**Kick-off: table tennis ball launcher**

Clubs and schools order practice equipment from our catalogue, and coaches keep asking for a floor-standing machine that feeds a player who has no partner. We plan 3,000 a year. Parts and labour must stay under €240.

**Play**
- Balls of 40 mm and 2.7 g, at 5 to 20 m/s and up to 75 a minute, with topspin, backspin or sidespin.
- It stands 1 m behind a standard table (2,740 x 1,525 mm, 760 mm high) and reaches the whole width of the far half. The coach changes sideways placement from the control box between one shot and the next.
- Height of aim, from 20° up to 25° down, and the kind of sidespin change only between drills.
- Aimed level, balls leave 200 to 350 mm above the table.
- At least 100 balls on board. Children will reach in among them while it runs, so nothing there may cut.

**Handling**
- One person wheels it about and lifts it by its body. At most 18.5 kg.
- For the store cupboard and the carrier it packs down, without tools, to 1,100 x 700 x 550 mm.
- It stays upright on a 10° slope.
- Somebody will lean on the front of the outlet: 100 N downward must break nothing.

**Power and control**
- A certified 24 V, 96 W mains adapter with a 5.5 x 2.5 mm barrel plug, kept outside the machine.
- The control box is a separate project. It has a five-pin, 16 mm round plug and a stop key whose contact opens. That must take the power off every motor, whatever the software is doing.

**Our shop**
We are a plastics moulder with a small sheet-metal section. Assembly is bench work with hand tools by people trained in a day, and we have no welder.

Indoor sports halls only.

**Design reasoning**

**Where the balls live**

The slope decides the layout first. A hopper above the head would feed by gravity, but it puts tub and feeder, about 3.8 kg, at 1.15 m. My mass list comes to about 16 kg, centred some 155 mm ahead of the column. With the hopper low, the mass centre is about 320 mm up; with it high, about 535 mm. The nearest tipping line is 103 mm away, or 83 mm when the castors swing in. That gives 14° for the low hopper and under 9° for the high one. So the tub sits on the base and the balls are pushed up a hollow column.

The same sum fixes the feet. Rear castors under the tub, 110 mm out, would leave about 8°. I put them 179 mm out on cast legs.

The bowl holds about 6.5 litres. At a loose packing of 0.56 and 33.5 cm³ a ball, that is nearly 110 balls.

A four-pocket wheel under the bowl feeds 75 a minute at 19 rpm. The gear motor gives 0.7 N m, which at the pockets' 46 mm is 15 N, and 25 N at its peak of 1.15 N m. I estimate 5 to 13 N to push the queue round its bends. A clear lid covers only the exit quarter, so balls drop into the other three. Ahead of its edge a soft polyurethane flap presses a late ball home; a steel leaf there could cut a hand.

**Throwing with 96 watts**

One wheel against a plate ties spin to speed. Three wheels give every spin without turning the head, but at 1.4 A each they draw 4.2 A, and the adapter gives 4. Two wheels draw 2.8 A and the feeder 0.58 A, which leaves 0.6 A for aiming and electronics. Unequal speeds give topspin or backspin, and rolling the head a quarter turn either way makes that sidespin.

With 100 mm wheels, 20 m/s is 3,820 rpm. At 50 mm it would be 7,640, beyond the 6,500 rpm idle speed of the brushed motors. The gap is 37 mm, so a ball is squeezed 3 mm. Each motor stands 2.5 mm off the centre of a holder that turns in a slit ring, which sets the gap from 38.3 to 33.5 mm as tyres wear.

**A ball path through every joint**

A hose to the head would kink when rolled. Instead each aiming joint turns about the path itself: pan about the upright duct, roll about the barrel, tilt about the centre of the bend. The seat's tongue slides inside the elbow. The two arcs are 64° and 64.5°, and at 30° down the path bends 120°, so 8.5° of overlap remains.

Only pan needs a motor. From 1 m behind the table, the near corners of the far half lie 17.8° out (762.5 over 2,370 mm); I give 20°. Crossing 35.7° in 0.5 s of the 0.8 s between shots peaks at 143°/s and 10 rad/s². With 1.2 kg at 0.19 m that takes 0.43 N m. A 42 mm stepper through 17 and 102 teeth gives 1.1. Tilt and roll are set by hand, which saves two drives and serves the price. The tilt knob should hold about 2 N m; the head, even with all its mass at the wheels, asks 1.7.

**Getting under 1,100 mm**

With the head level, the upper guard reaches 1,165 mm. A telescopic column would need a telescopic ball tube and cables. A hinge at the collar's front folds the top forward and leaves the cables plugged in. One knob locks it. Two torque inserts of 4 N m hold the top wherever it is left, against an estimated 3.9 N m. Inserts 11 mm long give 2.5 N m each, only 1.3 times the need, and wear could let the top drop on a hand. These are 18 mm long and give twice the need, so the collar's hinge lugs stand 7 mm out past its ears. Raising the top then takes up to 12 N m. At the bezel, 305 mm from the hinge, that is about 40 N pulled square, or up to 65 N lifted straight up from the folded position. The other hand must steady the tub, because about 26 N rearward at the head could tip the machine.

**Somebody leans on it**

100 N at the bezel acts 265 mm ahead of the column, so 26.5 N m runs down the machine.
- Shell pegs: 75 mm apart, with the load 52 mm ahead of them, the front pair takes 169 N, about 31 MPa at each root.
- Tilt stop: the head drops to its lower stop, where 21 N m on a 17 mm radius is 1,235 N. Over 8 mm of web and a 3.5 mm screw that is 44 MPa.
- Seat neck: two cheeks of 4.2 x 19 mm see about 40 MPa, more at the throat. I estimate that it breaks near 180 N.
- Roll rings: 37 mm apart, the front one takes 486 N, or 1.2 MPa on 49 x 8 mm.
- Pan sleeves: 25.5 mm apart, they take 1,040 N each, or 2.1 MPa on 50 x 10 mm.
- Fold lock: 22.4 N m about the hinge is 467 N on the stud, 48 mm away, and 22 MPa in the collar's 3.5 mm ear.
- Column: about 2 MPa.

These loads put the collar, elbow, seat and barrel in glass-filled nylon. The motor holders are too, as they are clamped and shaken. Most covers, the head's shell among them, are ABS, and so are the feed housing and lower bend.

**Making 3,000**

Moulding pays for most of the plastics. The barrel is two copies of one piece, the second turned over, so one tool makes both. Flat steel is laser-cut and bent, because this volume doesn't repay stamping dies, and it bolts together because we can't weld. The chassis is die-cast: one piece gives tray, legs and castor bosses. The riser is die-cast too, with its 50 mm journal turned. The column is a sawn extrusion with four screw ports. Motors, castors, knobs, hinge inserts and sensors are bought.

**Wires and the stop key**

Two 5 mm cables climb between the ball tube and the column's front to a plug block in the collar. Two more cross the fold, each held on both sides of every joint it passes. The head's cable has a loop in the shell's tail for tilt and roll. The stop contact lies in the coil circuit of a relay that feeds all four motor drivers. Opened or unplugged, it drops them without the controller.

**Putting it together**

Castors, base plate and board go on the chassis. The feeder is built on its deck and dropped in, then the lower bend, lid, tub frames and rear panel. The column comes with its stands bolted on. Side panels, tub, collar and ball tube follow, then the pan unit and the head. For service, seven screws free the tub, which slides up the column and lays feeder and board open.

**Check against the brief**

- Speed: top end met on wheel speed; tyre speed reaches 31 m/s at 6,000 rpm. Slip, and steady running at the 955 rpm that 5 m/s needs, are to be tested.
- Rate: 85 pockets a minute at 128°/s. For 75 balls, 88% of them must fill, which is to be counted with a full and a nearly empty bowl; if too few do, the stirring must be improved.
- Spin: met, by unequal wheel speeds and 90° of roll each way.
- Width: met, 20° each way against 17.8°. Moved closer than about 0.73 m, it can't reach the sideline just behind the net.
- Height of aim: met, 25° up and 30° down.
- Outlet: met, 1,038 mm, or 278 above the table.
- 100 balls: about 110 by volume, to be counted.
- Hands: missed, as the two steel stirring springs end in cut wire among the balls. Those ends must be capped. The flap is soft, but a pocket can push with 25 N, which is to be tested.
- Mass: about 16 kg estimated, to be weighed with the outriggers named under Slope.
- Lifting: the tub hangs on two steel frames by four M5 screws, about 64 N on each rear one and 15 N on each front one. To be tested.
- Packed size: about 970 x 620 x 490 mm with the castors at their widest, to be checked again with the outriggers folded in.
- Slope: 14° estimated, to be tested. There is no ballast, and about 12 N sideways at the head could tip it, so it is pushed by the tub. A child's bump or the coach's hand on the head can exceed that, so standing up to a push is missed. Before release outriggers that fold in without tools must widen the stance, and a sideways push at the head must be tried. I take 50 N for such a push: at 1.04 m, against 157 N of weight, the tipping line must lie about 330 mm from the mass centre, not 83. To the rear the castors reach only about 170 mm from it and to the front 280, good for 26 N and 42 N, so the outriggers must reach out there too. Still to be worked out are the outriggers' pivots and lock on the chassis, and feet that clear the swinging castors, all within 550 mm folded and the 2.4 kg that are left. The model has no outriggers yet.
- 100 N: to be tested, the seat's neck and the shell's pegs first.
- Adapter: its plug has a matching 5.5 x 2.5 mm socket; just under 4 A estimated with every drive at its limit, to be measured.
- Stop key: met, by the relay. The control box's plug finds a five-pin, 16 mm socket.
- Bench work: missed at the wheels, whose tyres are turned true and which are balanced on a machine. Either they are bought in finished, or the shop must be asked to take on that work.
- Cost: not costed; parts and labour must be added up against the €240 before release. Hand-set tilt and roll, the shared barrel tool and dieless sheet parts serve it.

Some weak spots stay open. Wet or sticky balls can catch at the tongue's lip with the head 5 to 11° down; the current limit then stops the feeder. Drills use those angles, so the 0.5 mm lip must get finer or its ramp longer. The feed wheel runs on its gearbox's own bushes, whose wear is still to be worked out, and its index switch counts pockets, not balls; the shot sensor at the barrel sees those. I estimate that the motor mounts first ring at 160 Hz, or 130 in damp nylon, against 100 at top wheel speed; a run-up must confirm it.

design.py (build123d, millimetres) builds the pieces and their assembly, and ends with product, the parts list, where each made piece names the folder of its shop programs. Its other words: bodies: what moves as one, the first standing still; joins: how the copies of a body hold; joints: a tree, each at 0 in the pose drawn; stops: copies that meet at the end of a range; couples: gears, screws, belts and cables; followers: pushed along until they touch; cables: drawn only; order: each copy with the way it comes from, and how far; show: about six seconds of the product at work; seat: steadied by a rider; yearly: how many are made in a year; spec: the ratings, loads, sizes and flows of such a product; drives: what moves each axis; tools: tool points with their payload. Part 1 of 5:

FILE: design.py
"""Floor-standing table tennis ball launcher: tub and feeder, column, folding riser, pan unit, two-wheel head.

The column stands on the z axis and the head points to -y. The machine's left is +x.
"""

import functools
import math

from build123d import *


# ---- All through
BALL = 40
DUCT = 43.6  # bore of the moulded ball ducts
WALL, THIN = 3, 2.5
DRAFT = 1
BARB_HALF = 4  # a barb under a ring is short, so that the ring goes oval over it
SCREW_PASS, SCREW_PILOT, SCREW_WELL, SCREW_BOSS = 3.2, 2.3, 6.2, 7  # for 2.9 mm tapping screws
CABLE_D, TIE_W, TIE_T, TIE_HEAD, TIE_SLOT = 5, 2.5, 1, (5, 4.7, 3.6), (1.6, 3.3)
MAGNET_D, MAGNET_H = 6, 3
SPIGOT_D, SPIGOT_H, LAP_H = 5.8, 1.2, 1.5  # they locate half shells on each other

# ---- Pose
PAN_POSE, TILT_POSE = -3, 5.5
PAN_TRAVEL, TILT_UP, TILT_DOWN, ROLL_TRAVEL, FOLD_TRAVEL = 20, 25, 30, 90, 95
CASTOR_POSES = (-90, 212, 212)

# ---- Base; heights count from the chassis rim
BASE_Z = 138
TUB_H, TUB_T, CROWN_Y, CROWN_R, RIM_R = 303, 4, -370, 2450, 3
TUB_FOOT = ((0, -494), (42, -484), (76, -457), (100, -420), (116, -372), (125, -315), (128, -250), (124, -180),
    (115, -110), (100, -45), (84, 5), (66, 46), (38, 66), (0, 70))
TUB_RIM = ((0, -418), (30, -410), (53, -387), (69, -355), (79, -315), (85, -265), (87, -210), (84, -150), (77, -90), (68, -40), (58, 0), (44, 29), (25, 43), (0, 46))
BOWL_RIM = ((0, -407), (27, -400), (47, -379), (61, -349), (71, -310), (76, -263), (78, -210), (75, -152), (66, -96), (48, -58), (24, -44), (0, -41))
BOWL_FLOOR = ((0, -307), (35, -297), (61, -266), (70, -225), (61, -184), (35, -153), (0, -143))
TUB_BELLY, BOWL_BELLY, STATIONS = 0.58, -0.55, 72
STEP_TOP, STEP_RISE, STEP_FRONT, STEP_H = 160, 0.125, -386, 11  # the raised flanks
SEAM = ((-375, -6), (-354, 56), (-324, 111), (-285, 149), (-240, 161), (-169, 159), (-60, 151), (100, 135))
SEAM_GAP, REAR_SEAM = 0.6, 5
TONGUE_H, TONGUE_IN = 6, 2  # the panels' tongue behind the tub's edge
SIDE_FINGERS, REAR_FINGERS = (-335, -290, -225, -160, -95, -20), (-22, 22)  # along y and along x
TAB_T = 3
SIDE_TABS, REAR_TABS = ((103, -335), (100, -140), (75, -14)), ((-24, 48), (24, 48))
PANEL_FACE, PANEL_T, PANEL_SIZE, PANEL_Z = 57, 2, (34, 90), 72  # socket recess
SWITCH_Z, CONTROL_Z, POWER_Z = 100, 72, 44
TRAY_ARCS = ((99, 55), (229, 27), (761, 29), (70, 65))  # radius and angle, from the nose round to the tail
TRAY_H, TRAY_IN, CAST_WALL = 28, 13, 5
LEG = ((45, 39), (186, 56), (201, 34), (88, -107))
LEG_WINDOW = ((88, 17), (153, 25), (104, -33))
LEG_TURN, LEG_ROOT, LEG_SLOPE = 18.4, 83, 23
CASTORS, CASTOR_H, CASTOR_D, CASTOR_W, CASTOR_TRAIL = ((0, -455), (-179, 35), (179, 35)), 63, 46, 20, 20
CASTOR_BOSS, CASTOR_RIBS = 19, ((97, 20), (34, 18), (-39, 18), (201, 28))  # turn and reach
PLATE_T = 3.42
PLATE = ((34, -470, 20), (92, -405, 40), (114, -310, 60), (114, -190, 60), (94, -55, 60), (80, -5, 30), (58, 38, 10), (30, 55, 10))
PLATE_SCREWS = [(s * x, y) for x, y in ((55, -400), (60, -225)) for s in (-1, 1)]
LIP_H, LIP_HALF, LIP_IN = 6, 60, 5.8
CASTOR_THREAD, PLATE_THREAD, STAND_THREAD = (18, 24.5), (11, 13.5), (14, 16.5)  # depths as tapped and as drilled
CROSS_RIBS, LONG_RIBS, RIB_T = (-425, -400, -352, -290, -165, -97, -49, 4), (-90, -62, -18, 18, 62, 90), 5  # the base plate lies on them
MOTOR_WELL = 30  # radius of the feed motor's room in plate and ribs
FRAME_AT, FRAME_H, FRAME_T, FRAME_HALF, FRAME_LONG, FRAME_FOOT = 128, 112, 3.42, 66, 50, 21  # ahead of and behind the feeder
FRAME_SCREWS = [(x, y) for x in (-79, 79) for y in (-15, 15)]
TUB_SCREWS, TUB_WELL = ((-22, -15), (22, -15)), 12  # on each frame

# ---- Feeder, about the feed wheel's axis on top of the deck
FEED_Y, DECK_H, DECK_T, DECK_HALF, DECK_LONG, DECK_FOOT = -225, 49, 3.04, 86, 140, 21
DECK_SCREWS = [(x, y) for x in (-99, 99) for y in (-45, 35)]
POCKETS, POCKET_R, FEED_R, FEED_H, LID_T = 4, 46, 67.5, 45.5, 2
CHANNEL_TURN = math.degrees(math.asin(POCKET_R / -FEED_Y))  # the exit channel aims at the column
CHANNEL_END, DUCT_H, STRIPPER_H, EAR_T = 135, 24, 23, 4.2
FEED_EARS = [(77 * math.cos(math.radians(a)), 77 * math.sin(math.radians(a))) for a in (135, 215, 320)]
BOWL_SCREWS = [(75.5 * math.cos(math.radians(a - CHANNEL_TURN)), 75.5 * math.sin(math.radians(a - CHANNEL_TURN))) for a in (104, 256, 284)]
LID_SCREWS = [(POCKET_R + s * 30, 105) for s in (-1, 1)]
BEND_SCREWS = [(POCKET_R + s * 32, 127) for s in (-1, 1)]
INDEX_AT, INDEX_H = (-82, 0), 30.5
FEED_MOTOR_HOLES = [(x, y) for x in (-13.42, 13.42) for y in (0.75, -14.75)]  # 37 mm gearbox: 31 mm circle, shaft 7 off its middle
STAR_LOW, STAR_TOP, SHAFT_TOP = THIN + STRIPPER_H + 1, 40, 21 - DECK_T
POCKET_D, FLANK_R, FLANK_TURN = BALL + 3, 27, -117
HORN_TURNS, HORN_MAGNET_R, HORN_MAGNET_Z, HORN_DRILL, HORN_STAKE = range(35, 360, 360 // POCKETS), 62.3, INDEX_H + 2.5, 5.9, (1.2, 2, 0.4)
FEED_HUB_AF, FEED_HUB_SEAT, FEED_HUB_THREAD, FEED_HUB_LEAD = 14, (13.5, 14), (9, 11), 0.5  # depths as finished and as drilled
FEED_HUB_Z, FEED_SET_H, FEED_SET_L, FEED_SLEEVE_Z = SHAFT_TOP - FEED_HUB_SEAT[1], 8, 5, 24
FEED_HUB_L = STAR_TOP - THIN - FEED_HUB_Z
STIR_D, STIR_WIRE, STIR_L, STIR_PEG = 9, 1.2, 68, 8
STIR_AT = [(15 * math.cos(math.radians(a)), 15 * math.sin(math.radians(a))) for a in (45, 225)]
LID_EDGE, LID_HUB = 18, 26
WIPER_T, WIPER_W, WIPER_R, WIPER_TIP, WIPER_TIP_R, WIPER_RISE, WIPER_ARC, WIPER_TURN = 2.5, 24, 8, 16, 8, 35, 94, -108
WIPER_SCREWS = [(r * math.cos(math.radians(82 + WIPER_ARC)), r * math.sin(math.radians(82 + WIPER_ARC))) for r in (POCKET_R - 6, POCKET_R + 6)]
BEND_R, BEND_SOCKET = 62, (6, 18)
BEND_MOUTH = -FEED_Y * math.cos(math.radians(CHANNEL_TURN)) - CHANNEL_END
BEND_LUGS = [(-BEND_R + r * math.cos(math.radians(45)), BEND_R - r * math.sin(math.radians(45))) for r in (BEND_R - 29, BEND_R + 29)]
BOARD, BOARD_AT, BOARD_H, BOARD_T = (110, 80), (0, -108), 8, 1.6
PLUGS = {"power": (-37, 33), "head": (-15, 33), "pan": (12, 33), "control": (36, 33), "index": (-36, -33), "feed": (-16, -33)}
BOARD_HOLES = [(x, y) for x in (-51, 51) for y in (-36, 36)]

# ---- Column
COLUMN_Z, COLUMN_L = 165, 432
COLUMN_W, COLUMN_D, COLUMN_BEVEL, COLUMN_R = 60, 65, 8, 16
PORT_THREAD = 20
PORTS = [(x, y) for x in (-19.5, 19.5) for y in (-22, 22)]  # M6 screw ports
TUBE_D, TUBE_WALL, TUBE_L = 46, 1.5, 545
STAND_T, STAND_X, STAND_FOOT, STAND_TOP, STAND_Y = 4.76, 40, 68, 9, (-60, 15)
STAND_BAND = 25  # its edges run square to the bends for this far
STAND_SCREWS = [(58, -49), (58, 4)]

# ---- Collar; heights count from the column's top
COLLAR_Z = BASE_Z + COLUMN_Z + COLUMN_L
COLLAR_ROWS = ((0, 31, -33.5, 33.5, 11, 17), (18, 31.5, -33.9, 34, 11, 17), (62, 39.3, -34.7, 41.3, 7, 13), (96, 40, -35.3, 42, 7, 13))  # z, half width, front, rear, radii
COLLAR_FLOOR, CENTRING_Z = 4, 40
CENTRING_L, CENTRING_BITE = 13, 0.5  # the screws' points meet the ball tube so far before their heads would seat
CABLE_LANES, CABLE_Y, FOLD_PLUG_AT = (6.4, 11.6), -26.2, (32.2, 0, 58)
FOLD_LANES, GRIP_X, GRIP_BACK, GRIP_Z = (-22, -10.5), 34.4, 39.8, 85  # both cables are tied to ribs above the plug
HINGE_Y, HINGE_H, HINGE_R, KNUCKLE_HALF, HINGE_SEAT = -41, 96, 7, 27.5, 29
INSERT_D, INSERT_FLATS, INSERT_L, INSERT_SHAFT, INSERT_REACH = 10, 9, 18, 6, 10  # torque hinge insert
TOOTH_W, TOOTH_L, TOOTH_FACE = 9, 12, 4.4  # the fold's stop
LOCK_Y, LOCK_H, EAR_IN, EAR_OUT = 6, 11, 37, 40.5
KNOB_D, KNOB_T, KNOB_NECK = 32, 13, 10

# ---- Riser and pan unit; heights count from the hinge
RISER_Z = COLLAR_Z + HINGE_H
FOOT_T, RISER_D, JOURNAL_D, JOURNAL_Z, RISER_H = 6, 53, 50, 54, 116
KEY_Z, KEY_D, FOOT_NOTCH = 74.3, 5.5, -2
CASE_R, CASE_Z, CASE_WAIST, CASE_TAIL = 38.5, (54, 124.5), 45, (28, 103)
CASE_SCREWS = ((33, 72), (94.5, 94), (-31, 65))
CABLE_NOTCH, PAN_TIE_AT, CASE_EAR_AT = (-13, -1), (14, 63), (-43, 90)  # the pan cable is tied to the wall, the head cable to an ear
LOUVRES, LOUVRE_Z, LOUVRE_PITCH, LOUVRE_Y, LOUVRE_STEP = 5, 62.5, 5.7, (46, 97), 8
COVER_HALF, COVER_NOSE, COVER_R, COVER_TAIL = 42.5, -54, 31, (31, 110)
COVER_SIDE = ((-58, 41), (-36, 41), (0, 65, 80), (110, 103), (110, 150), (42, 146, 300), (-12, 137, 200), (-58, 125))
DIMPLE, DIMPLE_SEAT, COVER_PEG = (-23.5, 102), 37.5, (80, 116)
MODULE, PINION_TEETH, SECTOR_TEETH, SECTOR_CUT, GEAR_Z, GEAR_W = 1, 17, 102, 13, 106.5, 8
STEPPER_Y, STEPPER_Z, MOUNT_T = MODULE * (PINION_TEETH + SECTOR_TEETH) / 2, 97.5, 2.28
STEPPER_HOLES = [(x, y) for x in (-15.5, 15.5) for y in (-15.5, 15.5)]  # NEMA 17
MOUNT_HALF, MOUNT_X, MOUNT_LEG = 21, 27.8, 16
MOUNT_EDGE = ((-27.5, MOUNT_HALF), (-34.5, 4 - MOUNT_HALF), (-34.5, -MOUNT_HALF))
HOME_AT, MOUNT_SCREWS = (-24, -11), ((-13.5, -8.5), (2.5, -8.5))
HOME_MAGNET_R, HOME_MAGNET_TURN, HOME_MAGNET_H = 44.5, 106, 1.2
SLEEVE_D, SLEEVE_L, SLEEVE_Z, THRUST_T = 54, 10, (80, 105.5), 2
SLEEVE_BORE, RING_LEAD = JOURNAL_D + 0.2, 0.4
NECK_D, NECK_Z, HOOP_Z, HOOP_T, NECK_BARB = 60, 78, 80.7, 2.3, 0.6
TILT_H, TILT_R, ELBOW_D, ELBOW_BORE, ELBOW_ARC = 155, 52, 55, 49.6, 64.5
WEB_T, WEB_R, WEB_SCREW, WEB_SEAT, STOP_R, STOP_LEAD = 4, 13, (-40, 133), 3, 17, 80
GUIDE_X, GUIDE_Y, GUIDE_T, GUIDE_RAMP = 10.2, -16, 1.8, 17  # the balls' guide ribs in the elbow
BACK_SCREW_R, BACK_SCREW_TURN = 83.5, 58
CLIP_R, CLIP_TURN, CLIP_SEAT = 70, 42, 27
STOP_PASS, STOP_PILOT = 3.8, 2.8  # for a 3.5 mm tapping screw

# ---- Head, about the barrel's axis above the tilt axis; "ahead" is -y
BARREL_D, TONGUE_ARC, SPIGOT_END = 49, 64, 75
TONGUE_LIP, TAPER_ARC = 0.5, 12  # the tongue's wall at its mouth, and the angle over which it thins
CHEEK, ARM_SCREW, SEAT_STUD = (4.1, 8.3), (-8, -28.5), (-6, -12)
CHEEK_R, CHEEK_FRONT, THROAT_TURN, THROAT_R, GUSSET_END = 22.3, -11, 62, 3.4, -20.5  # the seat's neck
THROAT_RIM = (3.6, 12.5)  # its width, and how far out it reaches
ROLL_FLANGE, ROLL_RINGS, ROLL_RING_L, ROLL_RING_D, O_RING_AT = (24.8, 28.8), (29, 66), 8, 54, 61.4
O_RING_CORD, O_RING_GROOVE, O_RING_ROOM = 3.5, 54.7, 4.8  # squeezed 19 %
DETENT_AT, DETENTS, NOTCH_DEEP, NOTCH_SLOPE, NOTCH_L = 44.5, 8, 1.4, 35, 8  # the roll clicks in every 45 degrees
PLUNGER_D, PLUNGER_L, PLUNGER_BALL, PLUNGER_STROKE, PLUNGER_AT = 8, 9, 6.5, 1.9, 24.8
ROLL_RING_BORE, STOP_PIN_SEAT, FLANGE_END = BARREL_D + 0.2, 30.8, 1.6
BARREL_END, SHELL_PEGS = 177, (86, 161)
FIN_SCREWS, BOX_SCREW = ((56, 34.5), (33.5, 34), (77, 47), (86, 29.5)), (191.5, 46)  # ahead and height, over and under the barrel
FIN, FIN_SLOT = ((23, 41, 2), (30, 41, 2), (32, 39), (65, 39, 3), (72, 52, 3), (82, 52)), (26.5, 38.5)  # the seam's flange, and the head tie's place in it
NIP, WHEEL_D, WHEEL_W, WHEEL_GAP, HUB_D = 138, 100, 30, 37, 38
RIM_D, TYRE_SIDE, TYRE_STOCK = 80, 3, 0.6
WHEEL_H = (WHEEL_D + WHEEL_GAP) / 2
DISC_R, DISC_IN, DISC_OUT, SLOT_HALF = 60, 17, 20, 32.4
REAR_WALL, REAR_ARCS = (57, 60.2), ((3, 45), (12, 45))  # radii round the wheel; angles from the rear, under the disc and on the far side
FRONT_WALL, FRONT_ARC, ARM_ARC = (51.7, 54.7), (132, 172), (108, 150)
RIB_X, SOCKET_RIB_X, RAIL_T, BEAM_HALF, NECK_RIB, REAR_POST, FRONT_POST = 36, 32, 4.2, 13, -35.5, 106.6, 166
BEAM_BRACE = ((128, -BEAM_HALF), (128, BEAM_HALF), (141, -BEAM_HALF), (152, BEAM_HALF))  # ahead and height
NECK_BRACE = ((REAR_POST, NECK_RIB), (121, -BEAM_HALF), (135.5, NECK_RIB), (151, -BEAM_HALF), (FRONT_POST, NECK_RIB))
POSTS = ((REAR_POST, -BEAM_HALF), (REAR_POST, NECK_RIB), (110, -48)), ((FRONT_POST, 21), (FRONT_POST, NECK_RIB), (162, -50))
TAIL_STAY = ((97, -27.5), (91, NECK_RIB), (104, -56))
ECCENTRIC, GAP_OPEN, GAP_SHUT = 2.5, 15, 45  # turning the motor holders so far sets the gap from 38.3 to 33.5
HOLDER_R, HOLDER_H, RING_R, RING_PLAY, NIB_R = 31, 10.3, 35.3, 0.03, 27
SLIT, CLAMP_R, CLAMP_X, CLAMP_LUG, CLAMP_PASS, RELIEF = 2, 39.5, 23.7, (44, 4.5), 4.2, 1.6
SCALE_R, SCALE_DEEP, POINTER_TURN, POINTER_R, TICK_STEP = (38.5, 47.5), 0.4, 245, 37.5, 7.5
WHEEL_MOTOR_HOLES = (-12.5, 12.5)  # 540 motor
CAP_D, CAP_L, CAP_SEAT, CAP_FLANGE_R, CAP_SCREW_R, CAP_VENTS, SPOKES = 46, 54, 30, 31, 27, 4, 8
CAP_BOSS, VENT_ARC, LEAD_TURN, LEAD_NOTCH = 6.4, 50, 18, (4.4, 5.5)
GUARD_R, GUARD_L, GUARD_T, GUARD_SCREWS = 59, 44, 2, ((-55.5, 14), (55.5, 14))
STUB_AF, STUB_D, STUB_HEX, STUB_L, STUB_X, MOTOR_SHAFT = 10, 7, 9, 28, 15, 3.175
STUB_BORE, STUB_SEAT, STUB_THREAD = MOTOR_SHAFT - 0.025, (7.5, 8), (9, 11)  # depths as finished and as drilled
STUB_DRILL, STUB_LEAD = 3.1, 0.3
SIDE_SCREW, SIDE_SEAT, SIDE_WINDOW, LEAF_T = 98, 30, (13.8, 27.5), 0.25
MUZZLE_D, MUZZLE_AT, MUZZLE_L, MUZZLE_GRIP, MUZZLE_BARB = 53, 170, 10, 3.4, 0.55
PEG_D, PEG_BORE, PEG_SEAT = 6.5, 3.5, 27
SHELL_TAIL = ((-70, 0, 31, 48, -57, 19), (-15, 0, 35, 62, -57, 19), (57, 13, 35.5, 67, -57.5, 18))  # ahead, slant, half width, top, bottom, radius
SHELL_FRONT = (SHELL_TAIL[-1], (75, 13, 41, 66, -59, 17), (209, 0, 41, 56, -56, 17))
SHELL_REAR_CUT = ((-80, 70), (24, 0, 30), (33, -30, 40), (39, -70), (-80, -70))
SHELL_TOP_CUT = ((33, 75), (66, 37.5, 7), (182, 37.5, 10), (200, 50), (200, 75))
SHELL_LOW_CUT = ((100, -75), (100, -37.5, 8), (182, -37.5, 10), (200, -50), (200, -75))
SHELL_SCREW, SHELL_LUGS = (30, 49), ((47, -60.5), (27, -60.5))
STRIPS, STRIP_AT, STRIP_PITCH, STRIP_W, STRIP_H, STRIP_SLANT, STRIP_T = 3, 106, 37, 8, 50, 20, 1.5
BEZEL_STEPS = ((0, 35.5, 51, 13), (-5, 35, 50.5, 13), (-5, 32, 46, 11), (-10, 31.5, 45.5, 11), (-10, 28.5, 40, 8), (-14, 28, 39.5, 8))  # depth, half width, half height, radius
BEZEL_T, SKIRT_H, SKIRT_T, BEZEL_TAB = 4, 3, 1.2, (7, 2.2)
ARM_X, ARM_HALF, HOOK_Z, HOOK_H = 37.2, 5, -12.8, 0.9  # the bezel's snap arms

PX, NX, PY, NY, PZ, NZ = (1, 0, 0), (-1, 0, 0), (0, 1, 0), (0, -1, 0), (0, 0, 1), (0, 0, -1)
CUT, KEEP = Mode.SUBTRACT, Mode.INTERSECT
UP = (Align.CENTER, Align.CENTER, Align.MIN)
LEFT, RIGHT = 1, -1
MATE = {LEFT: Mode.ADD, RIGHT: CUT}


# ================================================================ Features
def tan(degrees):
    return math.tan(math.radians(degrees))


def polar(r, degrees, about=(0, 0)):
    return about[0] + r * math.cos(math.radians(degrees)), about[1] + r * math.sin(math.radians(degrees))


def outline(points):
    """A closed outline through (u, v) or (u, v, corner radius)."""
    with BuildSketch() as sketch:
        Polygon(*[p[:2] for p in points], align=None)
        for u, v, r in (p for p in points if len(p) == 3):
            fillet(sketch.vertices().sort_by_distance((u, v, 0))[0], r)
    return sketch.sketch


def both_sides(half):
    return [*half, *[(-p[0], *p[1:]) for p in half[::-1] if p[0]]]


def rect(u0, u1, v0, v1):
    return (u0, v0), (u1, v0), (u1, v1), (u0, v1)


def prism(plane, points, length, draft=DRAFT):
    """An outline drawn out from a plane; it narrows by the draft as it goes."""
    with BuildPart() as body:
        with BuildSketch(plane):
            add(outline(points))
        extrude(amount=length, taper=draft)
    return body.part


def across(points, x0, x1, draft=DRAFT):
    """A (y, z) outline drawn from x0 to x1."""
    return prism(Plane.YZ.offset(x0), points, x1 - x0, draft)


def upright(points, z0, z1, draft=DRAFT):
    """An (x, y) outline drawn from z0 to z1."""
    return prism(Plane.XY.offset(z0), points, z1 - z0, draft)


def pin(at, way, d, length, draft=DRAFT):
    """A boss, peg or cored hole: d across at its root, narrowing by the draft."""
    plane = Plane(at, z_dir=way)
    return Solid.make_cone(d / 2, d / 2 - length * tan(draft), length, plane) if draft else Solid.make_cylinder(d / 2, length, plane)


def turned(points, plane=Plane.XY):
    """An (r, height) outline turned about the plane's normal."""
    with BuildPart() as body:
        with BuildSketch(Plane(plane.origin, x_dir=plane.x_dir, z_dir=-plane.y_dir)):
            add(outline(points))
        revolve(axis=Axis(plane.origin, plane.z_dir))
    return body.part


def tapped(at, way, d, core, thread, depth):
    """A blind tapped hole, with the drill's point."""
    return turned([(0, 0), (d / 2, 0), (d / 2, thread), (core / 2, thread), (core / 2, depth), (0, depth + 0.3 * core)], Plane(at, z_dir=way))


def screw_hole(y, z, side, depth=9):
    """Between two half shells: the right one passes the screw, the left one takes its thread."""
    return pin((-SPIGOT_H, y, z), PX, SCREW_PASS + 0.1 if side == RIGHT else SCREW_PILOT + 0.1, depth + SPIGOT_H, 0.6)


def spigot(y, z, side):
    """Round such a screw: a spigot on the left half, and its socket in the right one."""
    return pin((0, y, z), NX, SPIGOT_D, SPIGOT_H, 8) if side == LEFT else pin((0, y, z), PX, SPIGOT_D + 0.06, SPIGOT_H + 0.1, 8)


def lap(seams, side):
    """Along a duct's seam: a lip on the left half, and its rebate in the right one. seams gives the lines so far outside the bore."""
    out, wide, high = (0.7, 1.2, -LAP_H) if side == LEFT else (0.45, 1.8, LAP_H + 0.2)
    with BuildPart() as lip:
        with BuildSketch(Plane.YZ):
            for seam in seams(out):
                SlotArc(seam, wide)
        extrude(amount=high)
    return lip.part


def arc(centre, r, start, end):
    return Edge.make_three_point_arc(*[polar(r, a, centre) for a in (start, (start + end) / 2, end)])


def screw_well(y, z, side):
    """The cored well behind such a screw's head or thread."""
    return pin((WALL if side == RIGHT else 8, y, z), PX, SCREW_WELL, 45, -0.6)


def hexagon(flats):
    return [polar(flats / math.sqrt(3), a) for a in range(0, 360, 60)]


def tie_slot(y, z, x0, x1, flat=False):
    """A cable tie passes through it along x. flat: the cable runs level."""
    w, h = TIE_SLOT[::-1] if flat else TIE_SLOT
    return across(rect(y - w / 2, y + w / 2, z - h / 2, z + h / 2), x0, x1, -0.6)


BESIDE_CABLE = (CABLE_D + TIE_SLOT[0]) / 2


def handed(half, side):
    return half if side == LEFT else mirror(half, Plane.YZ)


ALONG_BARREL = Plane((0, 0, 0), x_dir=NZ, z_dir=NY)


# ================================================================ Tub and chassis
@functools.cache
def stations(half):
    """Evenly spaced points round a symmetric plan, from the middle of its nose."""
    curve = Edge.make_spline([Vector(p) for p in (*[(-x, y) for x, y in half], *half[-2:0:-1])], periodic=True)
    return [curve @ (k / STATIONS) for k in range(STATIONS)]


def flank(y, z):
    """How far the raised flank stands off the tub's side; it sinks in beyond its crease."""
    below, behind = 0.3 * (STEP_TOP - STEP_RISE * y - z), 0.19 * (y - STEP_FRONT - 0.1 * z)
    depth = -9 * math.log(math.exp(-below / 9) + math.exp(-behind / 9))
    most = (2.5 + (STEP_H - 2.5) * max(z, 0) / STEP_TOP) * (0.7 - 0.3 * math.tanh((y + 60) / 90)) if depth > 0 else 6
    return most * math.tanh(depth / most)


def oval(low, high, share, rate, z, out, raised=False):
    """A section between two plans, grown by out square to the leaning wall."""
    points = [a + (b - a) * share for a, b in zip(stations(low), stations(high))]
    line = []
    for k in range(0, STATIONS, 1 if raised else 2):
        normal = Vector(PZ).cross(points[(k + 1) % STATIONS] - points[k - 1]).normalized()
        lean = (stations(high)[k] - stations(low)[k]).dot(normal) * rate
        line.append(points[k] + normal * (out * math.hypot(1, lean) + raised * flank(points[k].Y, z)) + Vector(0, 0, z))
    return Wire([Edge.make_spline(line, periodic=True, parameters=list(range(len(line) + 1)))])


def bellied(low, high, z0, z1, belly, levels, out, raised=False):
    shares = [((z - z0) / (z1 - z0), z) for z in levels]
    return Solid.make_loft([oval(low, high, t * (1 - belly + belly * t), (1 - belly + 2 * belly * t) / (z1 - z0), z, out, raised) for t, z in shares])


@functools.cache
def tub_body(inset):
    return bellied(TUB_FOOT, TUB_RIM, 0, TUB_H, TUB_BELLY, range(-10, 311, 80), -inset)


@functools.cache
def flank_body(inset):
    return bellied(TUB_FOOT, TUB_RIM, 0, TUB_H, TUB_BELLY, range(-8, 233, 15), -inset, True)


BOWL_Z = DECK_H + FEED_H + LID_T


@functools.cache
def bowl_body(out):
    floor = BOWL_Z + TUB_T - out
    return bellied(BOWL_FLOOR, BOWL_RIM, BOWL_Z + TUB_T, TUB_H, BOWL_BELLY, [floor + (TUB_H + 5 - floor) * k / 3 for k in range(4)], out)


def under_crown(inset):
    with BuildPart() as body:
        with BuildSketch(Plane.YZ):
            with BuildLine():
                top = [(CROWN_Y + dy, TUB_H - CROWN_R + math.sqrt((CROWN_R - inset) ** 2 - dy ** 2)) for dy in (-150, 0, 470)]
                ThreePointArc(*top)
                Polyline(top[2], (top[2][0], -inset), (top[0][0], -inset), top[0])
            make_face()
        extrude(amount=150, both=True)
    return body.part


def seam_line(gap=0):
    return Edge.make_spline([Vector(y + gap, z - gap) for y, z in SEAM])


def panel_opening(gap=0):
    """What lies inside the seam, right across the tub."""
    seam = seam_line(gap)
    with BuildPart() as opening:
        with BuildSketch(Plane.YZ):
            with BuildLine():
                add(seam)
                Polyline(seam @ 1, ((seam @ 1).X, -20), ((seam @ 0).X, -20), seam @ 0)
            make_face()
        extrude(amount=200, both=True)
    return opening.part


def column_plan(out=0):
    w, d, b = COLUMN_W / 2 + out, COLUMN_D / 2 + out, COLUMN_BEVEL + 0.6 * out
    return both_sides([(w - b, -d, max(3 + out, 1)), (w, b - d, max(3 + out, 1)), (w, d, COLUMN_R + out)])


FEEDER = Pos(0, FEED_Y, DECK_H) * Rot(0, 0, CHANNEL_TURN)


def column_hole():
    return upright(column_plan(0.5), TUB_H - 45, TUB_H - 15, -DRAFT)


def panel_cut(gap=0):
    """The opening, without the bowl behind it."""
    return panel_opening(gap) - upright(rect(-88, 88, -325, -150), 60, 200, 0) - upright(rect(-76, 76, -345, -75), 60, 200, 0)


FRAMES = [Pos(0, FEED_Y) * Rot(0, 0, turn) * Pos(0, FRAME_AT) for turn in (0, 180)]


def on_frames(points):
    return [tuple((frame * Pos(*p)).position)[:2] for frame in FRAMES for p in points]


def tub_finger(turn, aside):
    """It hangs from the tub's wall behind a panel's tongue, so that the panel can't be pushed in. It points along its own x."""
    place, z = Rot(0, 0, turn), SEAM[-1][1]
    for _ in range(3 if turn else 1):
        y = aside if turn == 0 else (place * Pos(wall_at(place, aside, z), aside)).position.Y
        z = seam_line(-TONGUE_H).find_intersection_points(Axis((y, 0, 0), PY))[0].Y
    x = min(wall_at(place, aside + s, z + 2) for s in (-1, 1)) - 0.1
    side = ((x - 7, z - 12), (x - 3, z - 12), (x, z - 3), (x + 0.1, z + 2), (x + 3, z + 2.5), (x + 3, z + 70), (x - 7.8, z + 70))
    return place * (prism(Plane.XZ.offset(-aside - 2), side, 4, 0) & upright(rect(x - 12, x + 6, aside - 1.45, aside + 1.45), z + 70, z - 12, 0.5))


def wall_at(place, aside, z):
    """How far out the inside of the skirt lies."""
    ray = Axis((0, aside, z), PX).located(place)
    return max(point.dot(ray.direction) for point, _ in flank_body(TUB_T).find_intersection_points(ray))


def bowl_holes():
    return [FEEDER * pin((x, y, FEED_H), PZ, d, 8, -DRAFT) for x, y, d in [(0, 0, 2 * FEED_R), *[(*p, SCREW_PASS) for p in BOWL_SCREWS]]]


@functools.cache
def make_tub():
    """The outer skin, its top deck and the ball bowl in one moulding."""
    with BuildPart() as room:
        add(tub_body(TUB_T))
        add(flank_body(TUB_T))
        add(under_crown(TUB_T), mode=KEEP)
        add(bowl_body(TUB_T), mode=CUT)
        add([pin((x, y, FRAME_H), PZ, TUB_WELL + 2 * THIN, 70, -0.6) for x, y in on_frames(TUB_SCREWS)], mode=CUT)
    with BuildPart() as fingers:
        sides = [tub_finger(0, y) for y in SIDE_FINGERS]
        add([*sides, *[finger.mirror(Plane.YZ) for finger in sides], *[tub_finger(90, x) for x in REAR_FINGERS]])
        add(tub_body(TUB_T / 2) + flank_body(TUB_T / 2), mode=KEEP)
    with BuildPart() as tub:
        add(tub_body(0))
        add(flank_body(0))
        add(under_crown(0), mode=KEEP)
        add(bowl_body(0), mode=CUT)
        fillet(tub.faces().filter_by(GeomType.CYLINDER)[0].edges(), RIM_R)
        add(room.part, mode=CUT)
        add(panel_cut(), mode=CUT)
        add(panel_cut(-TONGUE_H - SEAM_GAP) & flank_body(TONGUE_IN - 0.2), mode=CUT)  # rebate for the panels' tongue
        add(fingers.part)
        add(column_hole(), mode=CUT)
        add(bowl_holes(), mode=CUT)
        for x, y in on_frames(TUB_SCREWS):  # wells for the screws that hold it down on its frames
            add([pin((x, y, FRAME_H + WALL), PZ, TUB_WELL, 70, -0.6), pin((x, y, FRAME_H), PZ, 5.5, WALL, 0)], mode=CUT)
    return tub.part


@functools.cache
def skirt():
    """The wall that the side and rear panels share, with its tongue."""
    with BuildPart() as wall:
        add(flank_body(0))
        add(panel_opening(SEAM_GAP), mode=KEEP)
        add(flank_body(TONGUE_IN) & panel_opening(-TONGUE_H))
        add(flank_body(TUB_T), mode=CUT)
        split(bisect_by=Plane.XY)
    return wall.part


def panel_tab(at, turn):
    """A slotted foot with two gussets; it reaches out to the panel along its own x."""
    with BuildPart() as tab:
        add(across(rect(-9, 9, -3, TAB_T + 0.92), 40, -6, 1.4))
        for y in (-6.5, 6.5):
            add(across(rect(y - 1.3, y + 1.3, 1, 30), 40, 4, 0.6) & prism(Plane.XZ.offset(-10), ((3, 1), (40, 1), (40, 28)), 20, 0))
        split(bisect_by=Plane.XY)
        add(upright([(-7, -2.35), (2.25, -2.25, 2.2), (2.25, 2.25, 2.2), (-7, 2.35)], -1, 6, 0), mode=CUT)
    return Pos(*at) * Rot(0, 0, turn) * tab.part


@functools.cache
def side_panel():
    with BuildPart() as tabs:
        add([panel_tab(at, 0) for at in SIDE_TABS])
        add(flank_body(TUB_T - 0.5), mode=KEEP)
    with BuildPart() as panel:
        add(skirt())
        add(upright(rect(1, 200, -400, REAR_SEAM - SEAM_GAP), -1, 200, 0), mode=KEEP)
        add(tabs.part)
    return panel.part


def make_side_panel_left():
    return side_panel()


def make_side_panel_right():
    return handed(side_panel(), RIGHT)


def socket_recess(out):
    w, h = PANEL_SIZE[0] / 2 + out, PANEL_SIZE[1] / 2 + out
    return prism(Plane.XZ.offset(out - PANEL_FACE), [(x, PANEL_Z + z, 4 + out) for x, z in rect(-w, w, -h, h)], -25, -3)


def make_rear_panel():
    with BuildPart() as inside:
        add([panel_tab(at, 90) for at in REAR_TABS])
        add(socket_recess(PANEL_T))
        add(flank_body(TUB_T - 0.5), mode=KEEP)
    with BuildPart() as panel:
        add(skirt())
        add(upright(rect(-100, 100, REAR_SEAM, 100), -1, 200, 0), mode=KEEP)
        add(inside.part)
        add(socket_recess(0), mode=CUT)
        with BuildSketch(Plane.XZ.offset(-PANEL_FACE)):
            with Locations((0, SWITCH_Z)):
                Rectangle(19.4, 13)  # rocker switch 21 x 15
            with Locations((0, CONTROL_Z)):
                Circle(16.2 / 2)  # GX16
            with Locations((0, POWER_Z)):
                Circle(12.2 / 2)  # M12 barrel socket
        extrude(amount=WALL, mode=CUT)
    return panel.part


def tray_line(z, out):
    """The tub's foot in tangent arcs, grown by out."""
    with BuildLine() as line:
        end, way = Vector(0, TUB_FOOT[0][1] - out), Vector(PX)
        for r, angle in TRAY_ARCS:
            side = JernArc(end, way, r + out, angle)
            end, way = side @ 1, side % 1
        TangentArc(end, (-end.X, end.Y), tangent=way)
        mirror(line.edges()[:len(TRAY_ARCS)], Plane.YZ)
    return Pos(0, 0, z) * Wire(line.edges())


def tray(rows):
    return Solid.make_loft([tray_line(*row) for row in rows], ruled=True)


def tray_room(inset, top=1):
    lean = (TRAY_IN + 1) / TRAY_H
    return tray([(z, 1 + lean * z - inset * math.hypot(1, lean)) for z in (inset - TRAY_H, top)])


def under_leg(drop):
    """All that lies more than drop below the left leg's sloping top."""
    side = ((-500, -drop), (LEG_ROOT, -drop), (300, -drop - (300 - LEG_ROOT) * tan(LEG_SLOPE)), (300, -200), (-500, -200))
    return Rot(0, 0, LEG_TURN) * prism(Plane.XZ.offset(-250), side, 900, 0)


def grown(points, out, z0, z1, draft):
    with BuildPart() as body:
        with BuildSketch(Plane.XY.offset(z0)):
            add(outline(points))
            offset(amount=out, kind=Kind.INTERSECTION)
        extrude(amount=z1 - z0, taper=draft)
    return body.part


SEAT_Z = CASTOR_H - BASE_Z
STAND_FEET = [(s * x, y) for x, y in STAND_SCREWS for s in (-1, 1)]
CHASSIS_THREADS = ((5, PLATE_THREAD, PLATE_SCREWS), (6, STAND_THREAD, STAND_FEET))


def front_foot(rows):
    with BuildPart() as foot:
        for z, back, half_x, half_y in rows:
            with BuildSketch(Plane.XY.offset(z)):
                with Locations((0, CASTORS[0][1] + back)):
                    Ellipse(half_x, half_y)
        loft()
    return foot.part


FOOT_OUTSIDE = ((SEAT_Z, 0, 9.5, 10), (1 - TRAY_H, 6, 14, 21))
FOOT_INSIDE = ((SEAT_Z + 23, 3, 7, 10), (CAST_WALL + 1 - TRAY_H, 6.5, 9.5, 17))


def tub_lip():
    """It locates the tub's nose."""
    with BuildPart() as lip:
        add(tray([(-22, -LIP_IN + 3.3), (LIP_H, -LIP_IN)]))
        add(tray([(-22, -LIP_IN - 5), (LIP_H, -LIP_IN - 4)]), mode=CUT)
        add(upright(rect(-LIP_HALF, LIP_HALF, -510, -400), -22, LIP_H, 2), mode=KEEP)
    return lip.part


@functools.cache
def chassis_casting():
    """A ribbed tray with a foot at its nose and two hollow legs at its tail."""
    a, tip, b = LEG_WINDOW
    well = (tuple(p + (p - t) * 0.5 for p, t in zip(a, tip)), (*tip, 1.5), tuple(p + (p - t) * 0.5 for p, t in zip(b, tip)))
    with BuildPart() as hollow:
        add(grown(LEG, -CAST_WALL - 1.5, 0, SEAT_Z - 1, -1.2))
        add(grown(well, CAST_WALL + 1.5, 0, SEAT_Z - 1, 1.2), mode=CUT)
        add(grown(well, -0.6, 0, SEAT_Z - 1, -2))
        add(pin((*CASTORS[2], SEAT_Z - 2), PZ, CASTOR_BOSS, 50, -1), mode=CUT)
        for turn, reach in CASTOR_RIBS:
            add(Pos(*CASTORS[2]) * Rot(0, 0, turn) * upright(rect(0, reach, -2.3, 2.3), -30, SEAT_Z - 2, 1), mode=CUT)
        add(under_leg(CAST_WALL), mode=KEEP)
    with BuildPart() as leg:
        add(upright([LEG[0], (*LEG[1], 5), (*LEG[2], 5), LEG[3]], 1, SEAT_Z, 1))
        add(under_leg(0), mode=KEEP)
        add(under_leg(TRAY_H), mode=CUT)
        add(pin((*CASTORS[2], SEAT_Z - 2), PZ, CASTOR_BOSS, 17, -1) & upright(rect(150, 210, 0, 70), SEAT_Z, 0, 0))
        add(hollow.part, mode=CUT)
        add(upright([(*p, 1.5) for p in LEG_WINDOW], 1, SEAT_Z, -2), mode=CUT)
        add(tray_room(CAST_WALL / 2), mode=CUT)
    floor = CAST_WALL - TRAY_H
    with BuildPart() as ribs:
        for y in CROSS_RIBS:
            add(upright(rect(-140, 140, y - RIB_T / 2, y + RIB_T / 2), floor - 1, -PLATE_T, 1.5))
        for x in LONG_RIBS:
            add(upright(rect(x - RIB_T / 2, x + RIB_T / 2, CROSS_RIBS[0], 80), floor - 1, -PLATE_T, 1.5))
        add(pin((0, FEED_Y - 7, floor - 1), PZ, 2 * (MOTOR_WELL + RIB_T), 1 - floor - PLATE_T, 1.5))
        add(pin((0, FEED_Y - 7, floor - 1), PZ, 2 * MOTOR_WELL, 1 - floor, -1.5), mode=CUT)
        add(tub_lip())
        add(tray_room(CAST_WALL / 2, LIP_H + 1), mode=KEEP)
    with BuildPart() as chassis:
        add(tray([(-TRAY_H, -TRAY_IN), (0, 1)]))
        add(front_foot(FOOT_OUTSIDE))
        add(tray_room(CAST_WALL), mode=CUT)
        add([front_foot(FOOT_INSIDE), pin((0, CASTORS[0][1] + 10, SEAT_Z + 24), NZ, 4.4, 10, 3)], mode=CUT)
        add(ribs.part)
        add([leg.part, leg.part.mirror(Plane.YZ)])
        for d, (_, deep), places in CHASSIS_THREADS:
            add([pin((x, y, floor - 1), PZ, 2 * d + 3, 1 - floor - PLATE_T, 2) for x, y in places])
            add([pin((x, y, -PLATE_T), NZ, 0.75 * d, deep + 1.5, 1.5) for x, y in places], mode=CUT)
        for (x, y), deep in zip(CASTORS, (21, 28, 28)):
            add(pin((x, y, SEAT_Z), PZ, 7.8, deep, 1.5), mode=CUT)
    return chassis.part


def make_chassis():
    with BuildPart() as chassis:
        add(chassis_casting())
        add([tapped((x, y, SEAT_Z), PZ, 10, 8.5, *CASTOR_THREAD) for x, y in CASTORS], mode=CUT)
        add([tapped((x, y, -PLATE_T), NZ, d, {5: 4.2, 6: 5}[d], *depths) for d, depths, places in CHASSIS_THREADS for x, y in places], mode=CUT)
    return chassis.part


# ================================================================ Inner frame and feeder
PANEL_SCREWS = [*SIDE_TABS, *[(-x, y) for x, y in SIDE_TABS], *REAR_TABS]
DECK_FEET = [(x, y + FEED_Y) for x, y in DECK_SCREWS]
PLATE_THREADS = {
    5: [*DECK_FEET, *on_frames(FRAME_SCREWS)],
    4: PANEL_SCREWS,
    3: [(x + BOARD_AT[0], y + BOARD_AT[1]) for x, y in BOARD_HOLES],
}


def make_base_plate():
    with BuildPart() as plate:
        with BuildSketch():
            add(outline(both_sides(PLATE)))
            with Locations((0, FEED_Y - 7)):
                Circle(MOTOR_WELL, mode=CUT)  # the feed motor hangs through
            with Locations(*PLATE_SCREWS):
                Circle(5.5 / 2, mode=CUT)
            with Locations(*STAND_FEET):
                Circle(6.6 / 2, mode=CUT)
            for d, places in PLATE_THREADS.items():
                with Locations(*places):
                    Circle(d / 2, mode=CUT)
        extrude(amount=-PLATE_T)
    return plate.part


def strip(line, t, r, y0, y1):
    """Sheet of thickness t along an (x, z) middle line, bent to an inside radius r, with square ends."""
    points = [Vector(p) for p in line]
    ways = [(b - a).normalized() for a, b in zip(points, points[1:])]
    sides = []
    for side in (1, -1):
        edge = []
        for p, a, b in zip(points, [ways[0], *ways], [*ways, ways[-1]]):
            q, turn = p + Vector(PZ).cross(a + b) * (side * t / 2 / (1 + a.dot(b))), a.cross(b).Z
            edge.append((q.X, q.Y, r if turn * side > 0 else r + t) if abs(turn) > 1e-6 else (q.X, q.Y))
        sides += edge[::side]
    return prism(Plane.XZ.offset(-y1), sides, y1 - y0, 0)


def on_deck(points):
    return [polar(math.hypot(x, y), math.degrees(math.atan2(y, x)) + CHANNEL_TURN) for x, y in points]


def hat(half, high, foot, t, long):
    """A bridge of sheet on two feet, with its top at z = 0."""
    side = [(half - t / 2, -t / 2), (half - t / 2, t / 2 - high), (half + foot, t / 2 - high)]
    return strip([*[(-u, v) for u, v in side[::-1]], *side], t, t, -long / 2, long / 2)


def make_feed_deck():
    with BuildPart() as deck:
        add(hat(DECK_HALF, DECK_H, DECK_FOOT, DECK_T, DECK_LONG))
        with BuildSketch():
            Circle(12.4 / 2)
            for d, places in ((3.4, FEED_MOTOR_HOLES), (3, on_deck(FEED_EARS)), (5.5, DECK_SCREWS)):
                with Locations(*places):
                    Circle(d / 2)
        extrude(amount=-DECK_H, mode=CUT)
    return deck.part


def make_tub_frame():
    """The tub is screwed down on two of them, so that the machine may be pushed and lifted by its rim."""
    with BuildPart() as frame:
        add(hat(FRAME_HALF, FRAME_H, FRAME_FOOT, FRAME_T, FRAME_LONG))
        with BuildSketch():
            for d, places in ((5, TUB_SCREWS), (5.5, FRAME_SCREWS)):
                with Locations(*places):
                    Circle(d / 2)
        extrude(amount=-FRAME_H, mode=CUT)
    return frame.part


def make_column_stand(side):
    t, x = STAND_T, STAND_X + STAND_T / 2
    low, high, half = STAND_BAND, COLUMN_Z - STAND_BAND, COLUMN_D / 2
    web = ((STAND_Y[0], -1), (STAND_Y[1], -1), (STAND_Y[1], low), (half, high), (half, COLUMN_Z + 1), (-half, COLUMN_Z + 1), (-half, high), (STAND_Y[0], low))
    with BuildPart() as stand:
        add(strip([(STAND_TOP, COLUMN_Z - t / 2), (x, COLUMN_Z - t / 2), (x, t / 2), (STAND_FOOT, t / 2)], t, t, -70, 70))
        add(across(web, 0, 100, 0), mode=KEEP)
        with BuildSketch():
            Circle(TUBE_D / 2 + 0.5)
            with Locations(*PORTS, *STAND_SCREWS):
                Circle(6.4 / 2)
        extrude(amount=COLUMN_Z, mode=CUT)
    with BuildPart() as done:
        add(handed(stand.part, side))
    return done.part


def make_column_stand_left():
    return make_column_stand(LEFT)


def make_column_stand_right():
    return make_column_stand(RIGHT)


def feed_plan(out):
    """The feed wheel's well and the channel that leaves it at a tangent."""
    half = FEED_R - POCKET_R + out
    with BuildSketch() as plan:
        Circle(FEED_R + out)
        with Locations((POCKET_R, 0)):
            Rectangle(2 * half, CHANNEL_END + 10, align=(Align.CENTER, Align.MIN))
        fillet(plan.vertices().sort_by_distance((POCKET_R - half, FEED_R, 0))[0], 4.5 - out)
    return plan.sketch


def feed_post(x, y, high, toward):
    """A screw post on the housing's floor, tied to the wall by a rib."""
    with BuildPart() as post:
        add(pin((x, y, 0), PZ, SCREW_BOSS + 0.6, high, 0.5))
        with BuildSketch():
            SlotCenterPoint(((x + toward[0]) / 2, (y + toward[1]) / 2), toward, 2.2)
        extrude(amount=high - 1, taper=0.5)
        add(pin((x, y, high), NZ, SCREW_PILOT + 0.1, 11, 0.6), mode=CUT)
        add(pin((x, y, 0), PZ, 4, high - 12.5, 0.5), mode=CUT)
    return post.part

def make_feed_housing():
    """The well in which the feed wheel turns, with the channel to the lower bend."""
    on_ring = lambda x, y: polar(FEED_R + 1.6, math.degrees(math.atan2(y, x)))
    on_channel = lambda x, y: (POCKET_R + math.copysign(FEED_R - POCKET_R + 1.6, x - POCKET_R), y)
    with BuildPart() as housing:
        extrude(feed_plan(THIN + 0.6), FEED_H, taper=0.6)
        add([feed_post(x, y, FEED_H, on_ring(x, y)) for x, y in BOWL_SCREWS])
        add([feed_post(x, y, FEED_H, on_channel(x, y)) for x, y in LID_SCREWS])
        add([feed_post(x, y, DUCT_H, on_channel(x, y)) for x, y in BEND_SCREWS])
        add(feed_post(*INDEX_AT, INDEX_H, on_ring(*INDEX_AT)))
        with BuildSketch():
            for x, y in FEED_EARS:
                SlotCenterPoint((0.9 * x, 0.9 * y), (x, y), 12)
        extrude(amount=EAR_T, taper=DRAFT)
        extrude(Pos(0, 0, THIN) * feed_plan(-0.3), FEED_H, taper=-0.6, mode=CUT)
        x = 2 * POCKET_R - FEED_R + 0.1  # the stripper carries the channel's wall on under the wheel, and reaches above the balls' middle
        add(upright([(x - 2.6, -6, 0.6), (x - 1.3, -6, 0.6), (x, 2), (x, FEED_R + 1), (x - 2.6, FEED_R + 1)], THIN - 1, THIN + STRIPPER_H, 0.6))
        add(upright(rect(-FEED_R - 8, 3 - FEED_R, -5, 5), INDEX_H, FEED_H + 1, -DRAFT), mode=CUT)
        add(upright(rect(0, 100, CHANNEL_END - 0.2, CHANNEL_END + 20), -1, FEED_H + 1, -0.5), mode=CUT)
        with BuildSketch():
            Circle(24)
            add(outline(rect(x - 3.1, 30, -12, 30)), mode=CUT)
            with Locations(*FEED_EARS):
                Circle(3.4 / 2)
        extrude(amount=EAR_T, taper=-0.6, mode=CUT)
    return housing.part


def on_wiper(points):
    return [polar(math.hypot(x, y), math.degrees(math.atan2(y, x)) + WIPER_TURN) for x, y in points]


def make_feed_lid():
    """It covers the way out. Balls drop in over the other three quarters of the well."""
    with BuildPart() as lid:
        with BuildSketch():
            Circle(FEED_R + 14)
            with Locations((POCKET_R, 0)):
                Rectangle(71, CHANNEL_END - 1, align=(Align.CENTER, Align.MIN))
            with BuildSketch(mode=CUT) as opening:
                Circle(FEED_R)
                add(outline(rect(0, FEED_R, LID_EDGE, FEED_R + 1)), mode=CUT)
                Circle(LID_HUB)
                fillet(opening.vertices().filter_by(lambda corner: math.hypot(corner.X, corner.Y) < LID_HUB + 1 and corner.Y > 1), 4)
            with Locations(*BOWL_SCREWS, *LID_SCREWS, *on_wiper(WIPER_SCREWS)):
                Circle(SCREW_PASS / 2, mode=CUT)
        extrude(amount=LID_T)
    return lid.part


WIPER_KNEE = 4


def wiper_side(high):
    """All that lies under a face so high above the flap's underside."""
    knee = WIPER_KNEE - high * tan(WIPER_RISE / 2)
    side = ((-100, -30), (-100, high), (knee, high, WIPER_R - high), polar(70, WIPER_RISE, (knee, high)), (70, -30))
    return prism(Plane.XZ.offset(-100), side, 200, 0)


def make_feed_wiper():
    """A soft flap ahead of the lid's edge. It rides up on a ball that is only half in, and presses it home or rolls it out with 0.3 N."""
    inner, outer, end = POCKET_R - WIPER_W / 2, POCKET_R + WIPER_W / 2, WIPER_KNEE + WIPER_TIP
    with BuildPart() as wiper:
        with BuildSketch() as plan:  # it follows the pockets' circle from its own y axis on
            Circle(outer)
            Circle(inner, mode=CUT)
            add(outline([(0, 0), *[polar(2 * outer, 90 + a) for a in (0, WIPER_ARC)]]), mode=KEEP)
            add(outline([(0, inner), (end, inner, WIPER_TIP_R), (end, outer, WIPER_TIP_R), (0, outer)]))
            fillet(plan.vertices().sort_by(Axis.Y)[:2], 3)
        extrude(amount=WIPER_TIP, taper=DRAFT)
        add(wiper_side(WIPER_T), mode=KEEP)
        add(wiper_side(0), mode=CUT)
        tops = wiper.faces().filter_by(lambda face: face.normal_at().Z > 0.5)
        fillet([edge for edge in tops.edges() if sum(edge in face.edges() for face in tops) == 1], 1)
        add([pin((*p, 0), PZ, SCREW_PASS, WIPER_T, 0) for p in WIPER_SCREWS], mode=CUT)
    return wiper.part


def star(inset):
    """Each pocket's trailing flank sweeps back like a gear tooth, so that it pushes the ball along the channel and not against the stripper."""
    r, rim = POCKET_D / 2 + inset, FEED_R - 1.5 - inset
    centre = polar(POCKET_D / 2 + FLANK_R, FLANK_TURN, (POCKET_R, 0))
    with BuildSketch() as pocket:
        with BuildLine():
            seat = CenterArc((POCKET_R, 0), r, 90, 270 + FLANK_TURN)
            flank = CenterArc(centre, FLANK_R - inset, 180 + FLANK_TURN, -190 - FLANK_TURN)
            Polyline(flank @ 1, (80, (flank @ 1).Y), (80, r), seat @ 0)
        make_face()
    with BuildSketch() as plan:
        Circle(rim)
        with PolarLocations(0, POCKETS):
            add(pocket.sketch, mode=CUT)
        fillet(plan.vertices().filter_by(lambda corner: math.hypot(corner.X, corner.Y) > rim - 0.1), 4 - inset)
    return plan.sketch


def d_shaft(d, flat):
    with BuildSketch() as section:
        Circle(d / 2)
        with Locations((0, flat - d / 2)):
            Rectangle(d, d, align=(Align.CENTER, Align.MIN), mode=CUT)
    return section.sketch


def feed_wheel_moulding():
    """A hollow star of four pockets; it passes over the stripper. The brass hub's hexagon drives it, and a screw keeps it on."""
    under = STAR_TOP - THIN
    with BuildPart() as wheel:
        extrude(Pos(0, 0, STAR_LOW) * star(0), STAR_TOP - STAR_LOW, taper=0.7)
        extrude(Pos(0, 0, STAR_LOW) * star(2.2), under - STAR_LOW, taper=0.8, mode=CUT)
        add(upright(hexagon(FEED_HUB_AF + 2 * THIN), under + 1, FEED_SLEEVE_Z, 0.7))
        with BuildSketch(Plane.XY.offset(under + 1)):
            Rectangle(2, 46)
            Rectangle(46, 2)
            with PolarLocations(HORN_MAGNET_R + 0.1, POCKETS, HORN_TURNS[0]):  # for each index magnet a pad, and a rib behind it
                Rectangle(2, MAGNET_D + 4, align=(Align.MIN, Align.CENTER))
                Rectangle(4, 2, align=(Align.MAX, Align.CENTER))
        extrude(amount=STAR_LOW - under, taper=0.7)
        for x, y in STIR_AT:  # the stirring springs are wound onto these pegs
            bore = STIR_D - 2 * STIR_WIRE
            add(turned([(1.4, 0), (bore / 2 + 0.05, 0), (bore / 2 + 0.05, STIR_PEG - 0.8), (bore / 2 - 0.4, STIR_PEG), (1.6, STIR_PEG)], Plane((x, y, STAR_TOP))))
        add([upright(hexagon(FEED_HUB_AF + 0.04), under, FEED_SLEEVE_Z, -0.6), pin((0, 0, under), PZ, 4.3, THIN, 0)], mode=CUT)
    return wheel.part


def on_horn(turn, r):
    """Its z axis points outward."""
    return Plane((*polar(r, turn), HORN_MAGNET_Z), x_dir=PZ, z_dir=(*polar(1, turn), 0))


def feed_wheel_blank():
    """With a seat drilled in each horn; the magnet stops on the rib behind it."""
    seat = [(0, -0.3 * HORN_DRILL), (HORN_DRILL / 2, 0), (HORN_DRILL / 2, MAGNET_H + 1), (0, MAGNET_H + 1)]
    with BuildPart() as wheel:
        add(feed_wheel_moulding())
        add([turned(seat, on_horn(turn, HORN_MAGNET_R)) for turn in HORN_TURNS], mode=CUT)
    return wheel.part


def make_feed_wheel():
    """Each magnet is pressed in under its horn's face, and a hot tool stakes two lugs over it."""
    long, wide, thick = HORN_STAKE
    with BuildPart() as wheel:
        add(feed_wheel_blank())
        for out, high, mode in ((0, thick, Mode.ADD), (thick, 1, CUT)):
            with BuildSketch(*[on_horn(turn, HORN_MAGNET_R + MAGNET_H + out) for turn in HORN_TURNS]):
                with GridLocations(MAGNET_D, 0, 2, 1):
                    Rectangle(long, wide)
            extrude(amount=high, mode=mode)
    return wheel.part


def make_feed_hub():
    """It stands on the end of the gear motor's 6 mm D shaft, and its set screw bears on the flat."""
    (reamed, floor), lead, r, bore = FEED_HUB_SEAT, FEED_HUB_LEAD, FEED_HUB_AF / 2, GEAR_MOTOR_SPUR_SHAFT / 2
    with BuildPart() as hub:
        add(upright(hexagon(FEED_HUB_AF), 0, FEED_HUB_L, 0))
        add(turned([(0, 0), (r + 2, 0), (r + 2, FEED_HUB_L - 2 - lead), (r - lead, FEED_HUB_L), (0, FEED_HUB_L)]), mode=KEEP)
        add(turned([(0, 0), (bore + lead, 0), (bore, lead), (bore, reamed), (bore - 0.1, reamed), (bore - 0.1, floor), (0, floor)]), mode=CUT)
        add([tapped((0, 0, FEED_HUB_L), NZ, 4, 3.3, *FEED_HUB_THREAD), pin((0, r, FEED_SET_H), NY, 4, r, 0)], mode=CUT)
    return hub.part


def bend_tube(d, past=0):
    """The lower bend: its origin is where the level duct would meet the column's axis."""
    with BuildPart() as tube:
        with BuildLine(Plane.YZ) as path:
            FilletPolyline((-BEND_MOUTH - past, 0), (0, 0), (0, BEND_R + BEND_SOCKET[0] + past), radius=BEND_R)
        with BuildSketch(Plane.XZ.offset(BEND_MOUTH + past)):
            Circle(d / 2)
        sweep(path=path.line)
    return tube.part


def beside_channel():
    """Where the feed channel's wall passes beside the bend's foot."""
    return across(rect(-BEND_MOUTH - 15, -BEND_MOUTH, -0.1, WALL + 0.1), 0, 25.6, 0)


def make_bend_half(side):
    z0, z1 = (BEND_R + z for z in BEND_SOCKET)
    x, y = BEND_SCREWS[1][0] - POCKET_R, BEND_SCREWS[1][1] - CHANNEL_END - BEND_MOUTH
    with BuildPart() as half:
        add(bend_tube(DUCT + 4.4))
        add(turned([(0, z0 - 4), (DUCT / 2 + 2, z0 - 4), (TUBE_D / 2 + 2.3, z0), (TUBE_D / 2 + 2.3, z1), (0, z1)]))
        for lug in BEND_LUGS:
            add(pin((0, *lug), PX, 13, WALL))
            if side == LEFT:
                add(pin((0, *lug), PX, SCREW_BOSS, 8))
        add(across(rect(y - 5, 10 - BEND_MOUTH, -0.09, WALL + 0.09), 20, x + 5, 0.6) - beside_channel())
        add(upright([(x - 1.6, y - 1.6, 1.5), (x + 6, y - 1.8), (x + 6, y + 1.8), (x - 1.6, y + 1.6, 1.5)], -1, WALL + 1, 0), mode=CUT)
        add([bend_tube(DUCT, 1), turned([(0, z0 - 0.3), (DUCT / 2, z0 - 0.3), (TUBE_D / 2 - 0.3, z0), (TUBE_D / 2 + 0.1, z0),
            (TUBE_D / 2 + 0.1, z1 - 0.6), (TUBE_D / 2 + 0.7, z1), (0, z1)])], mode=CUT)
        add(pin((0, -BEND_MOUTH, 0), PY, DUCT + 1.6, 4, 15), mode=CUT)  # lead-in from the channel
        split(bisect_by=Plane.YZ)
        add([spigot(*lug, side) for lug in BEND_LUGS], mode=MATE[side])
        add([screw_hole(*lug, side) for lug in BEND_LUGS], mode=CUT)
    return handed(half.part, side)


def make_bend_left():
    return make_bend_half(LEFT)


def make_bend_right():
    return make_bend_half(RIGHT)


def make_ball_tube():
    with BuildPart() as tube:
        with BuildSketch():
            Circle(TUBE_D / 2)
            Circle(TUBE_D / 2 - TUBE_WALL, mode=CUT)
        extrude(amount=TUBE_L)
    return tube.part


def make_main_board():
    with BuildPart() as board:
        with BuildSketch():
            Rectangle(*BOARD)
            with Locations(*BOARD_HOLES):
                Circle(3.2 / 2, mode=CUT)
        extrude(amount=BOARD_T)
    return board.part


# ================================================================ Column, collar and riser
def column_section():
    with BuildSketch() as section:
        add(outline(column_plan()))
        add(outline(column_plan(-WALL)), mode=CUT)
        for x, y in PORTS:
            SlotCenterPoint((x + math.copysign(1.7, x), y + math.copysign(1.7, y)), (x, y), 10)
        add(outline(column_plan()), mode=KEEP)
        with Locations(*PORTS):
            Circle(5 / 2, mode=CUT)
    return section.sketch
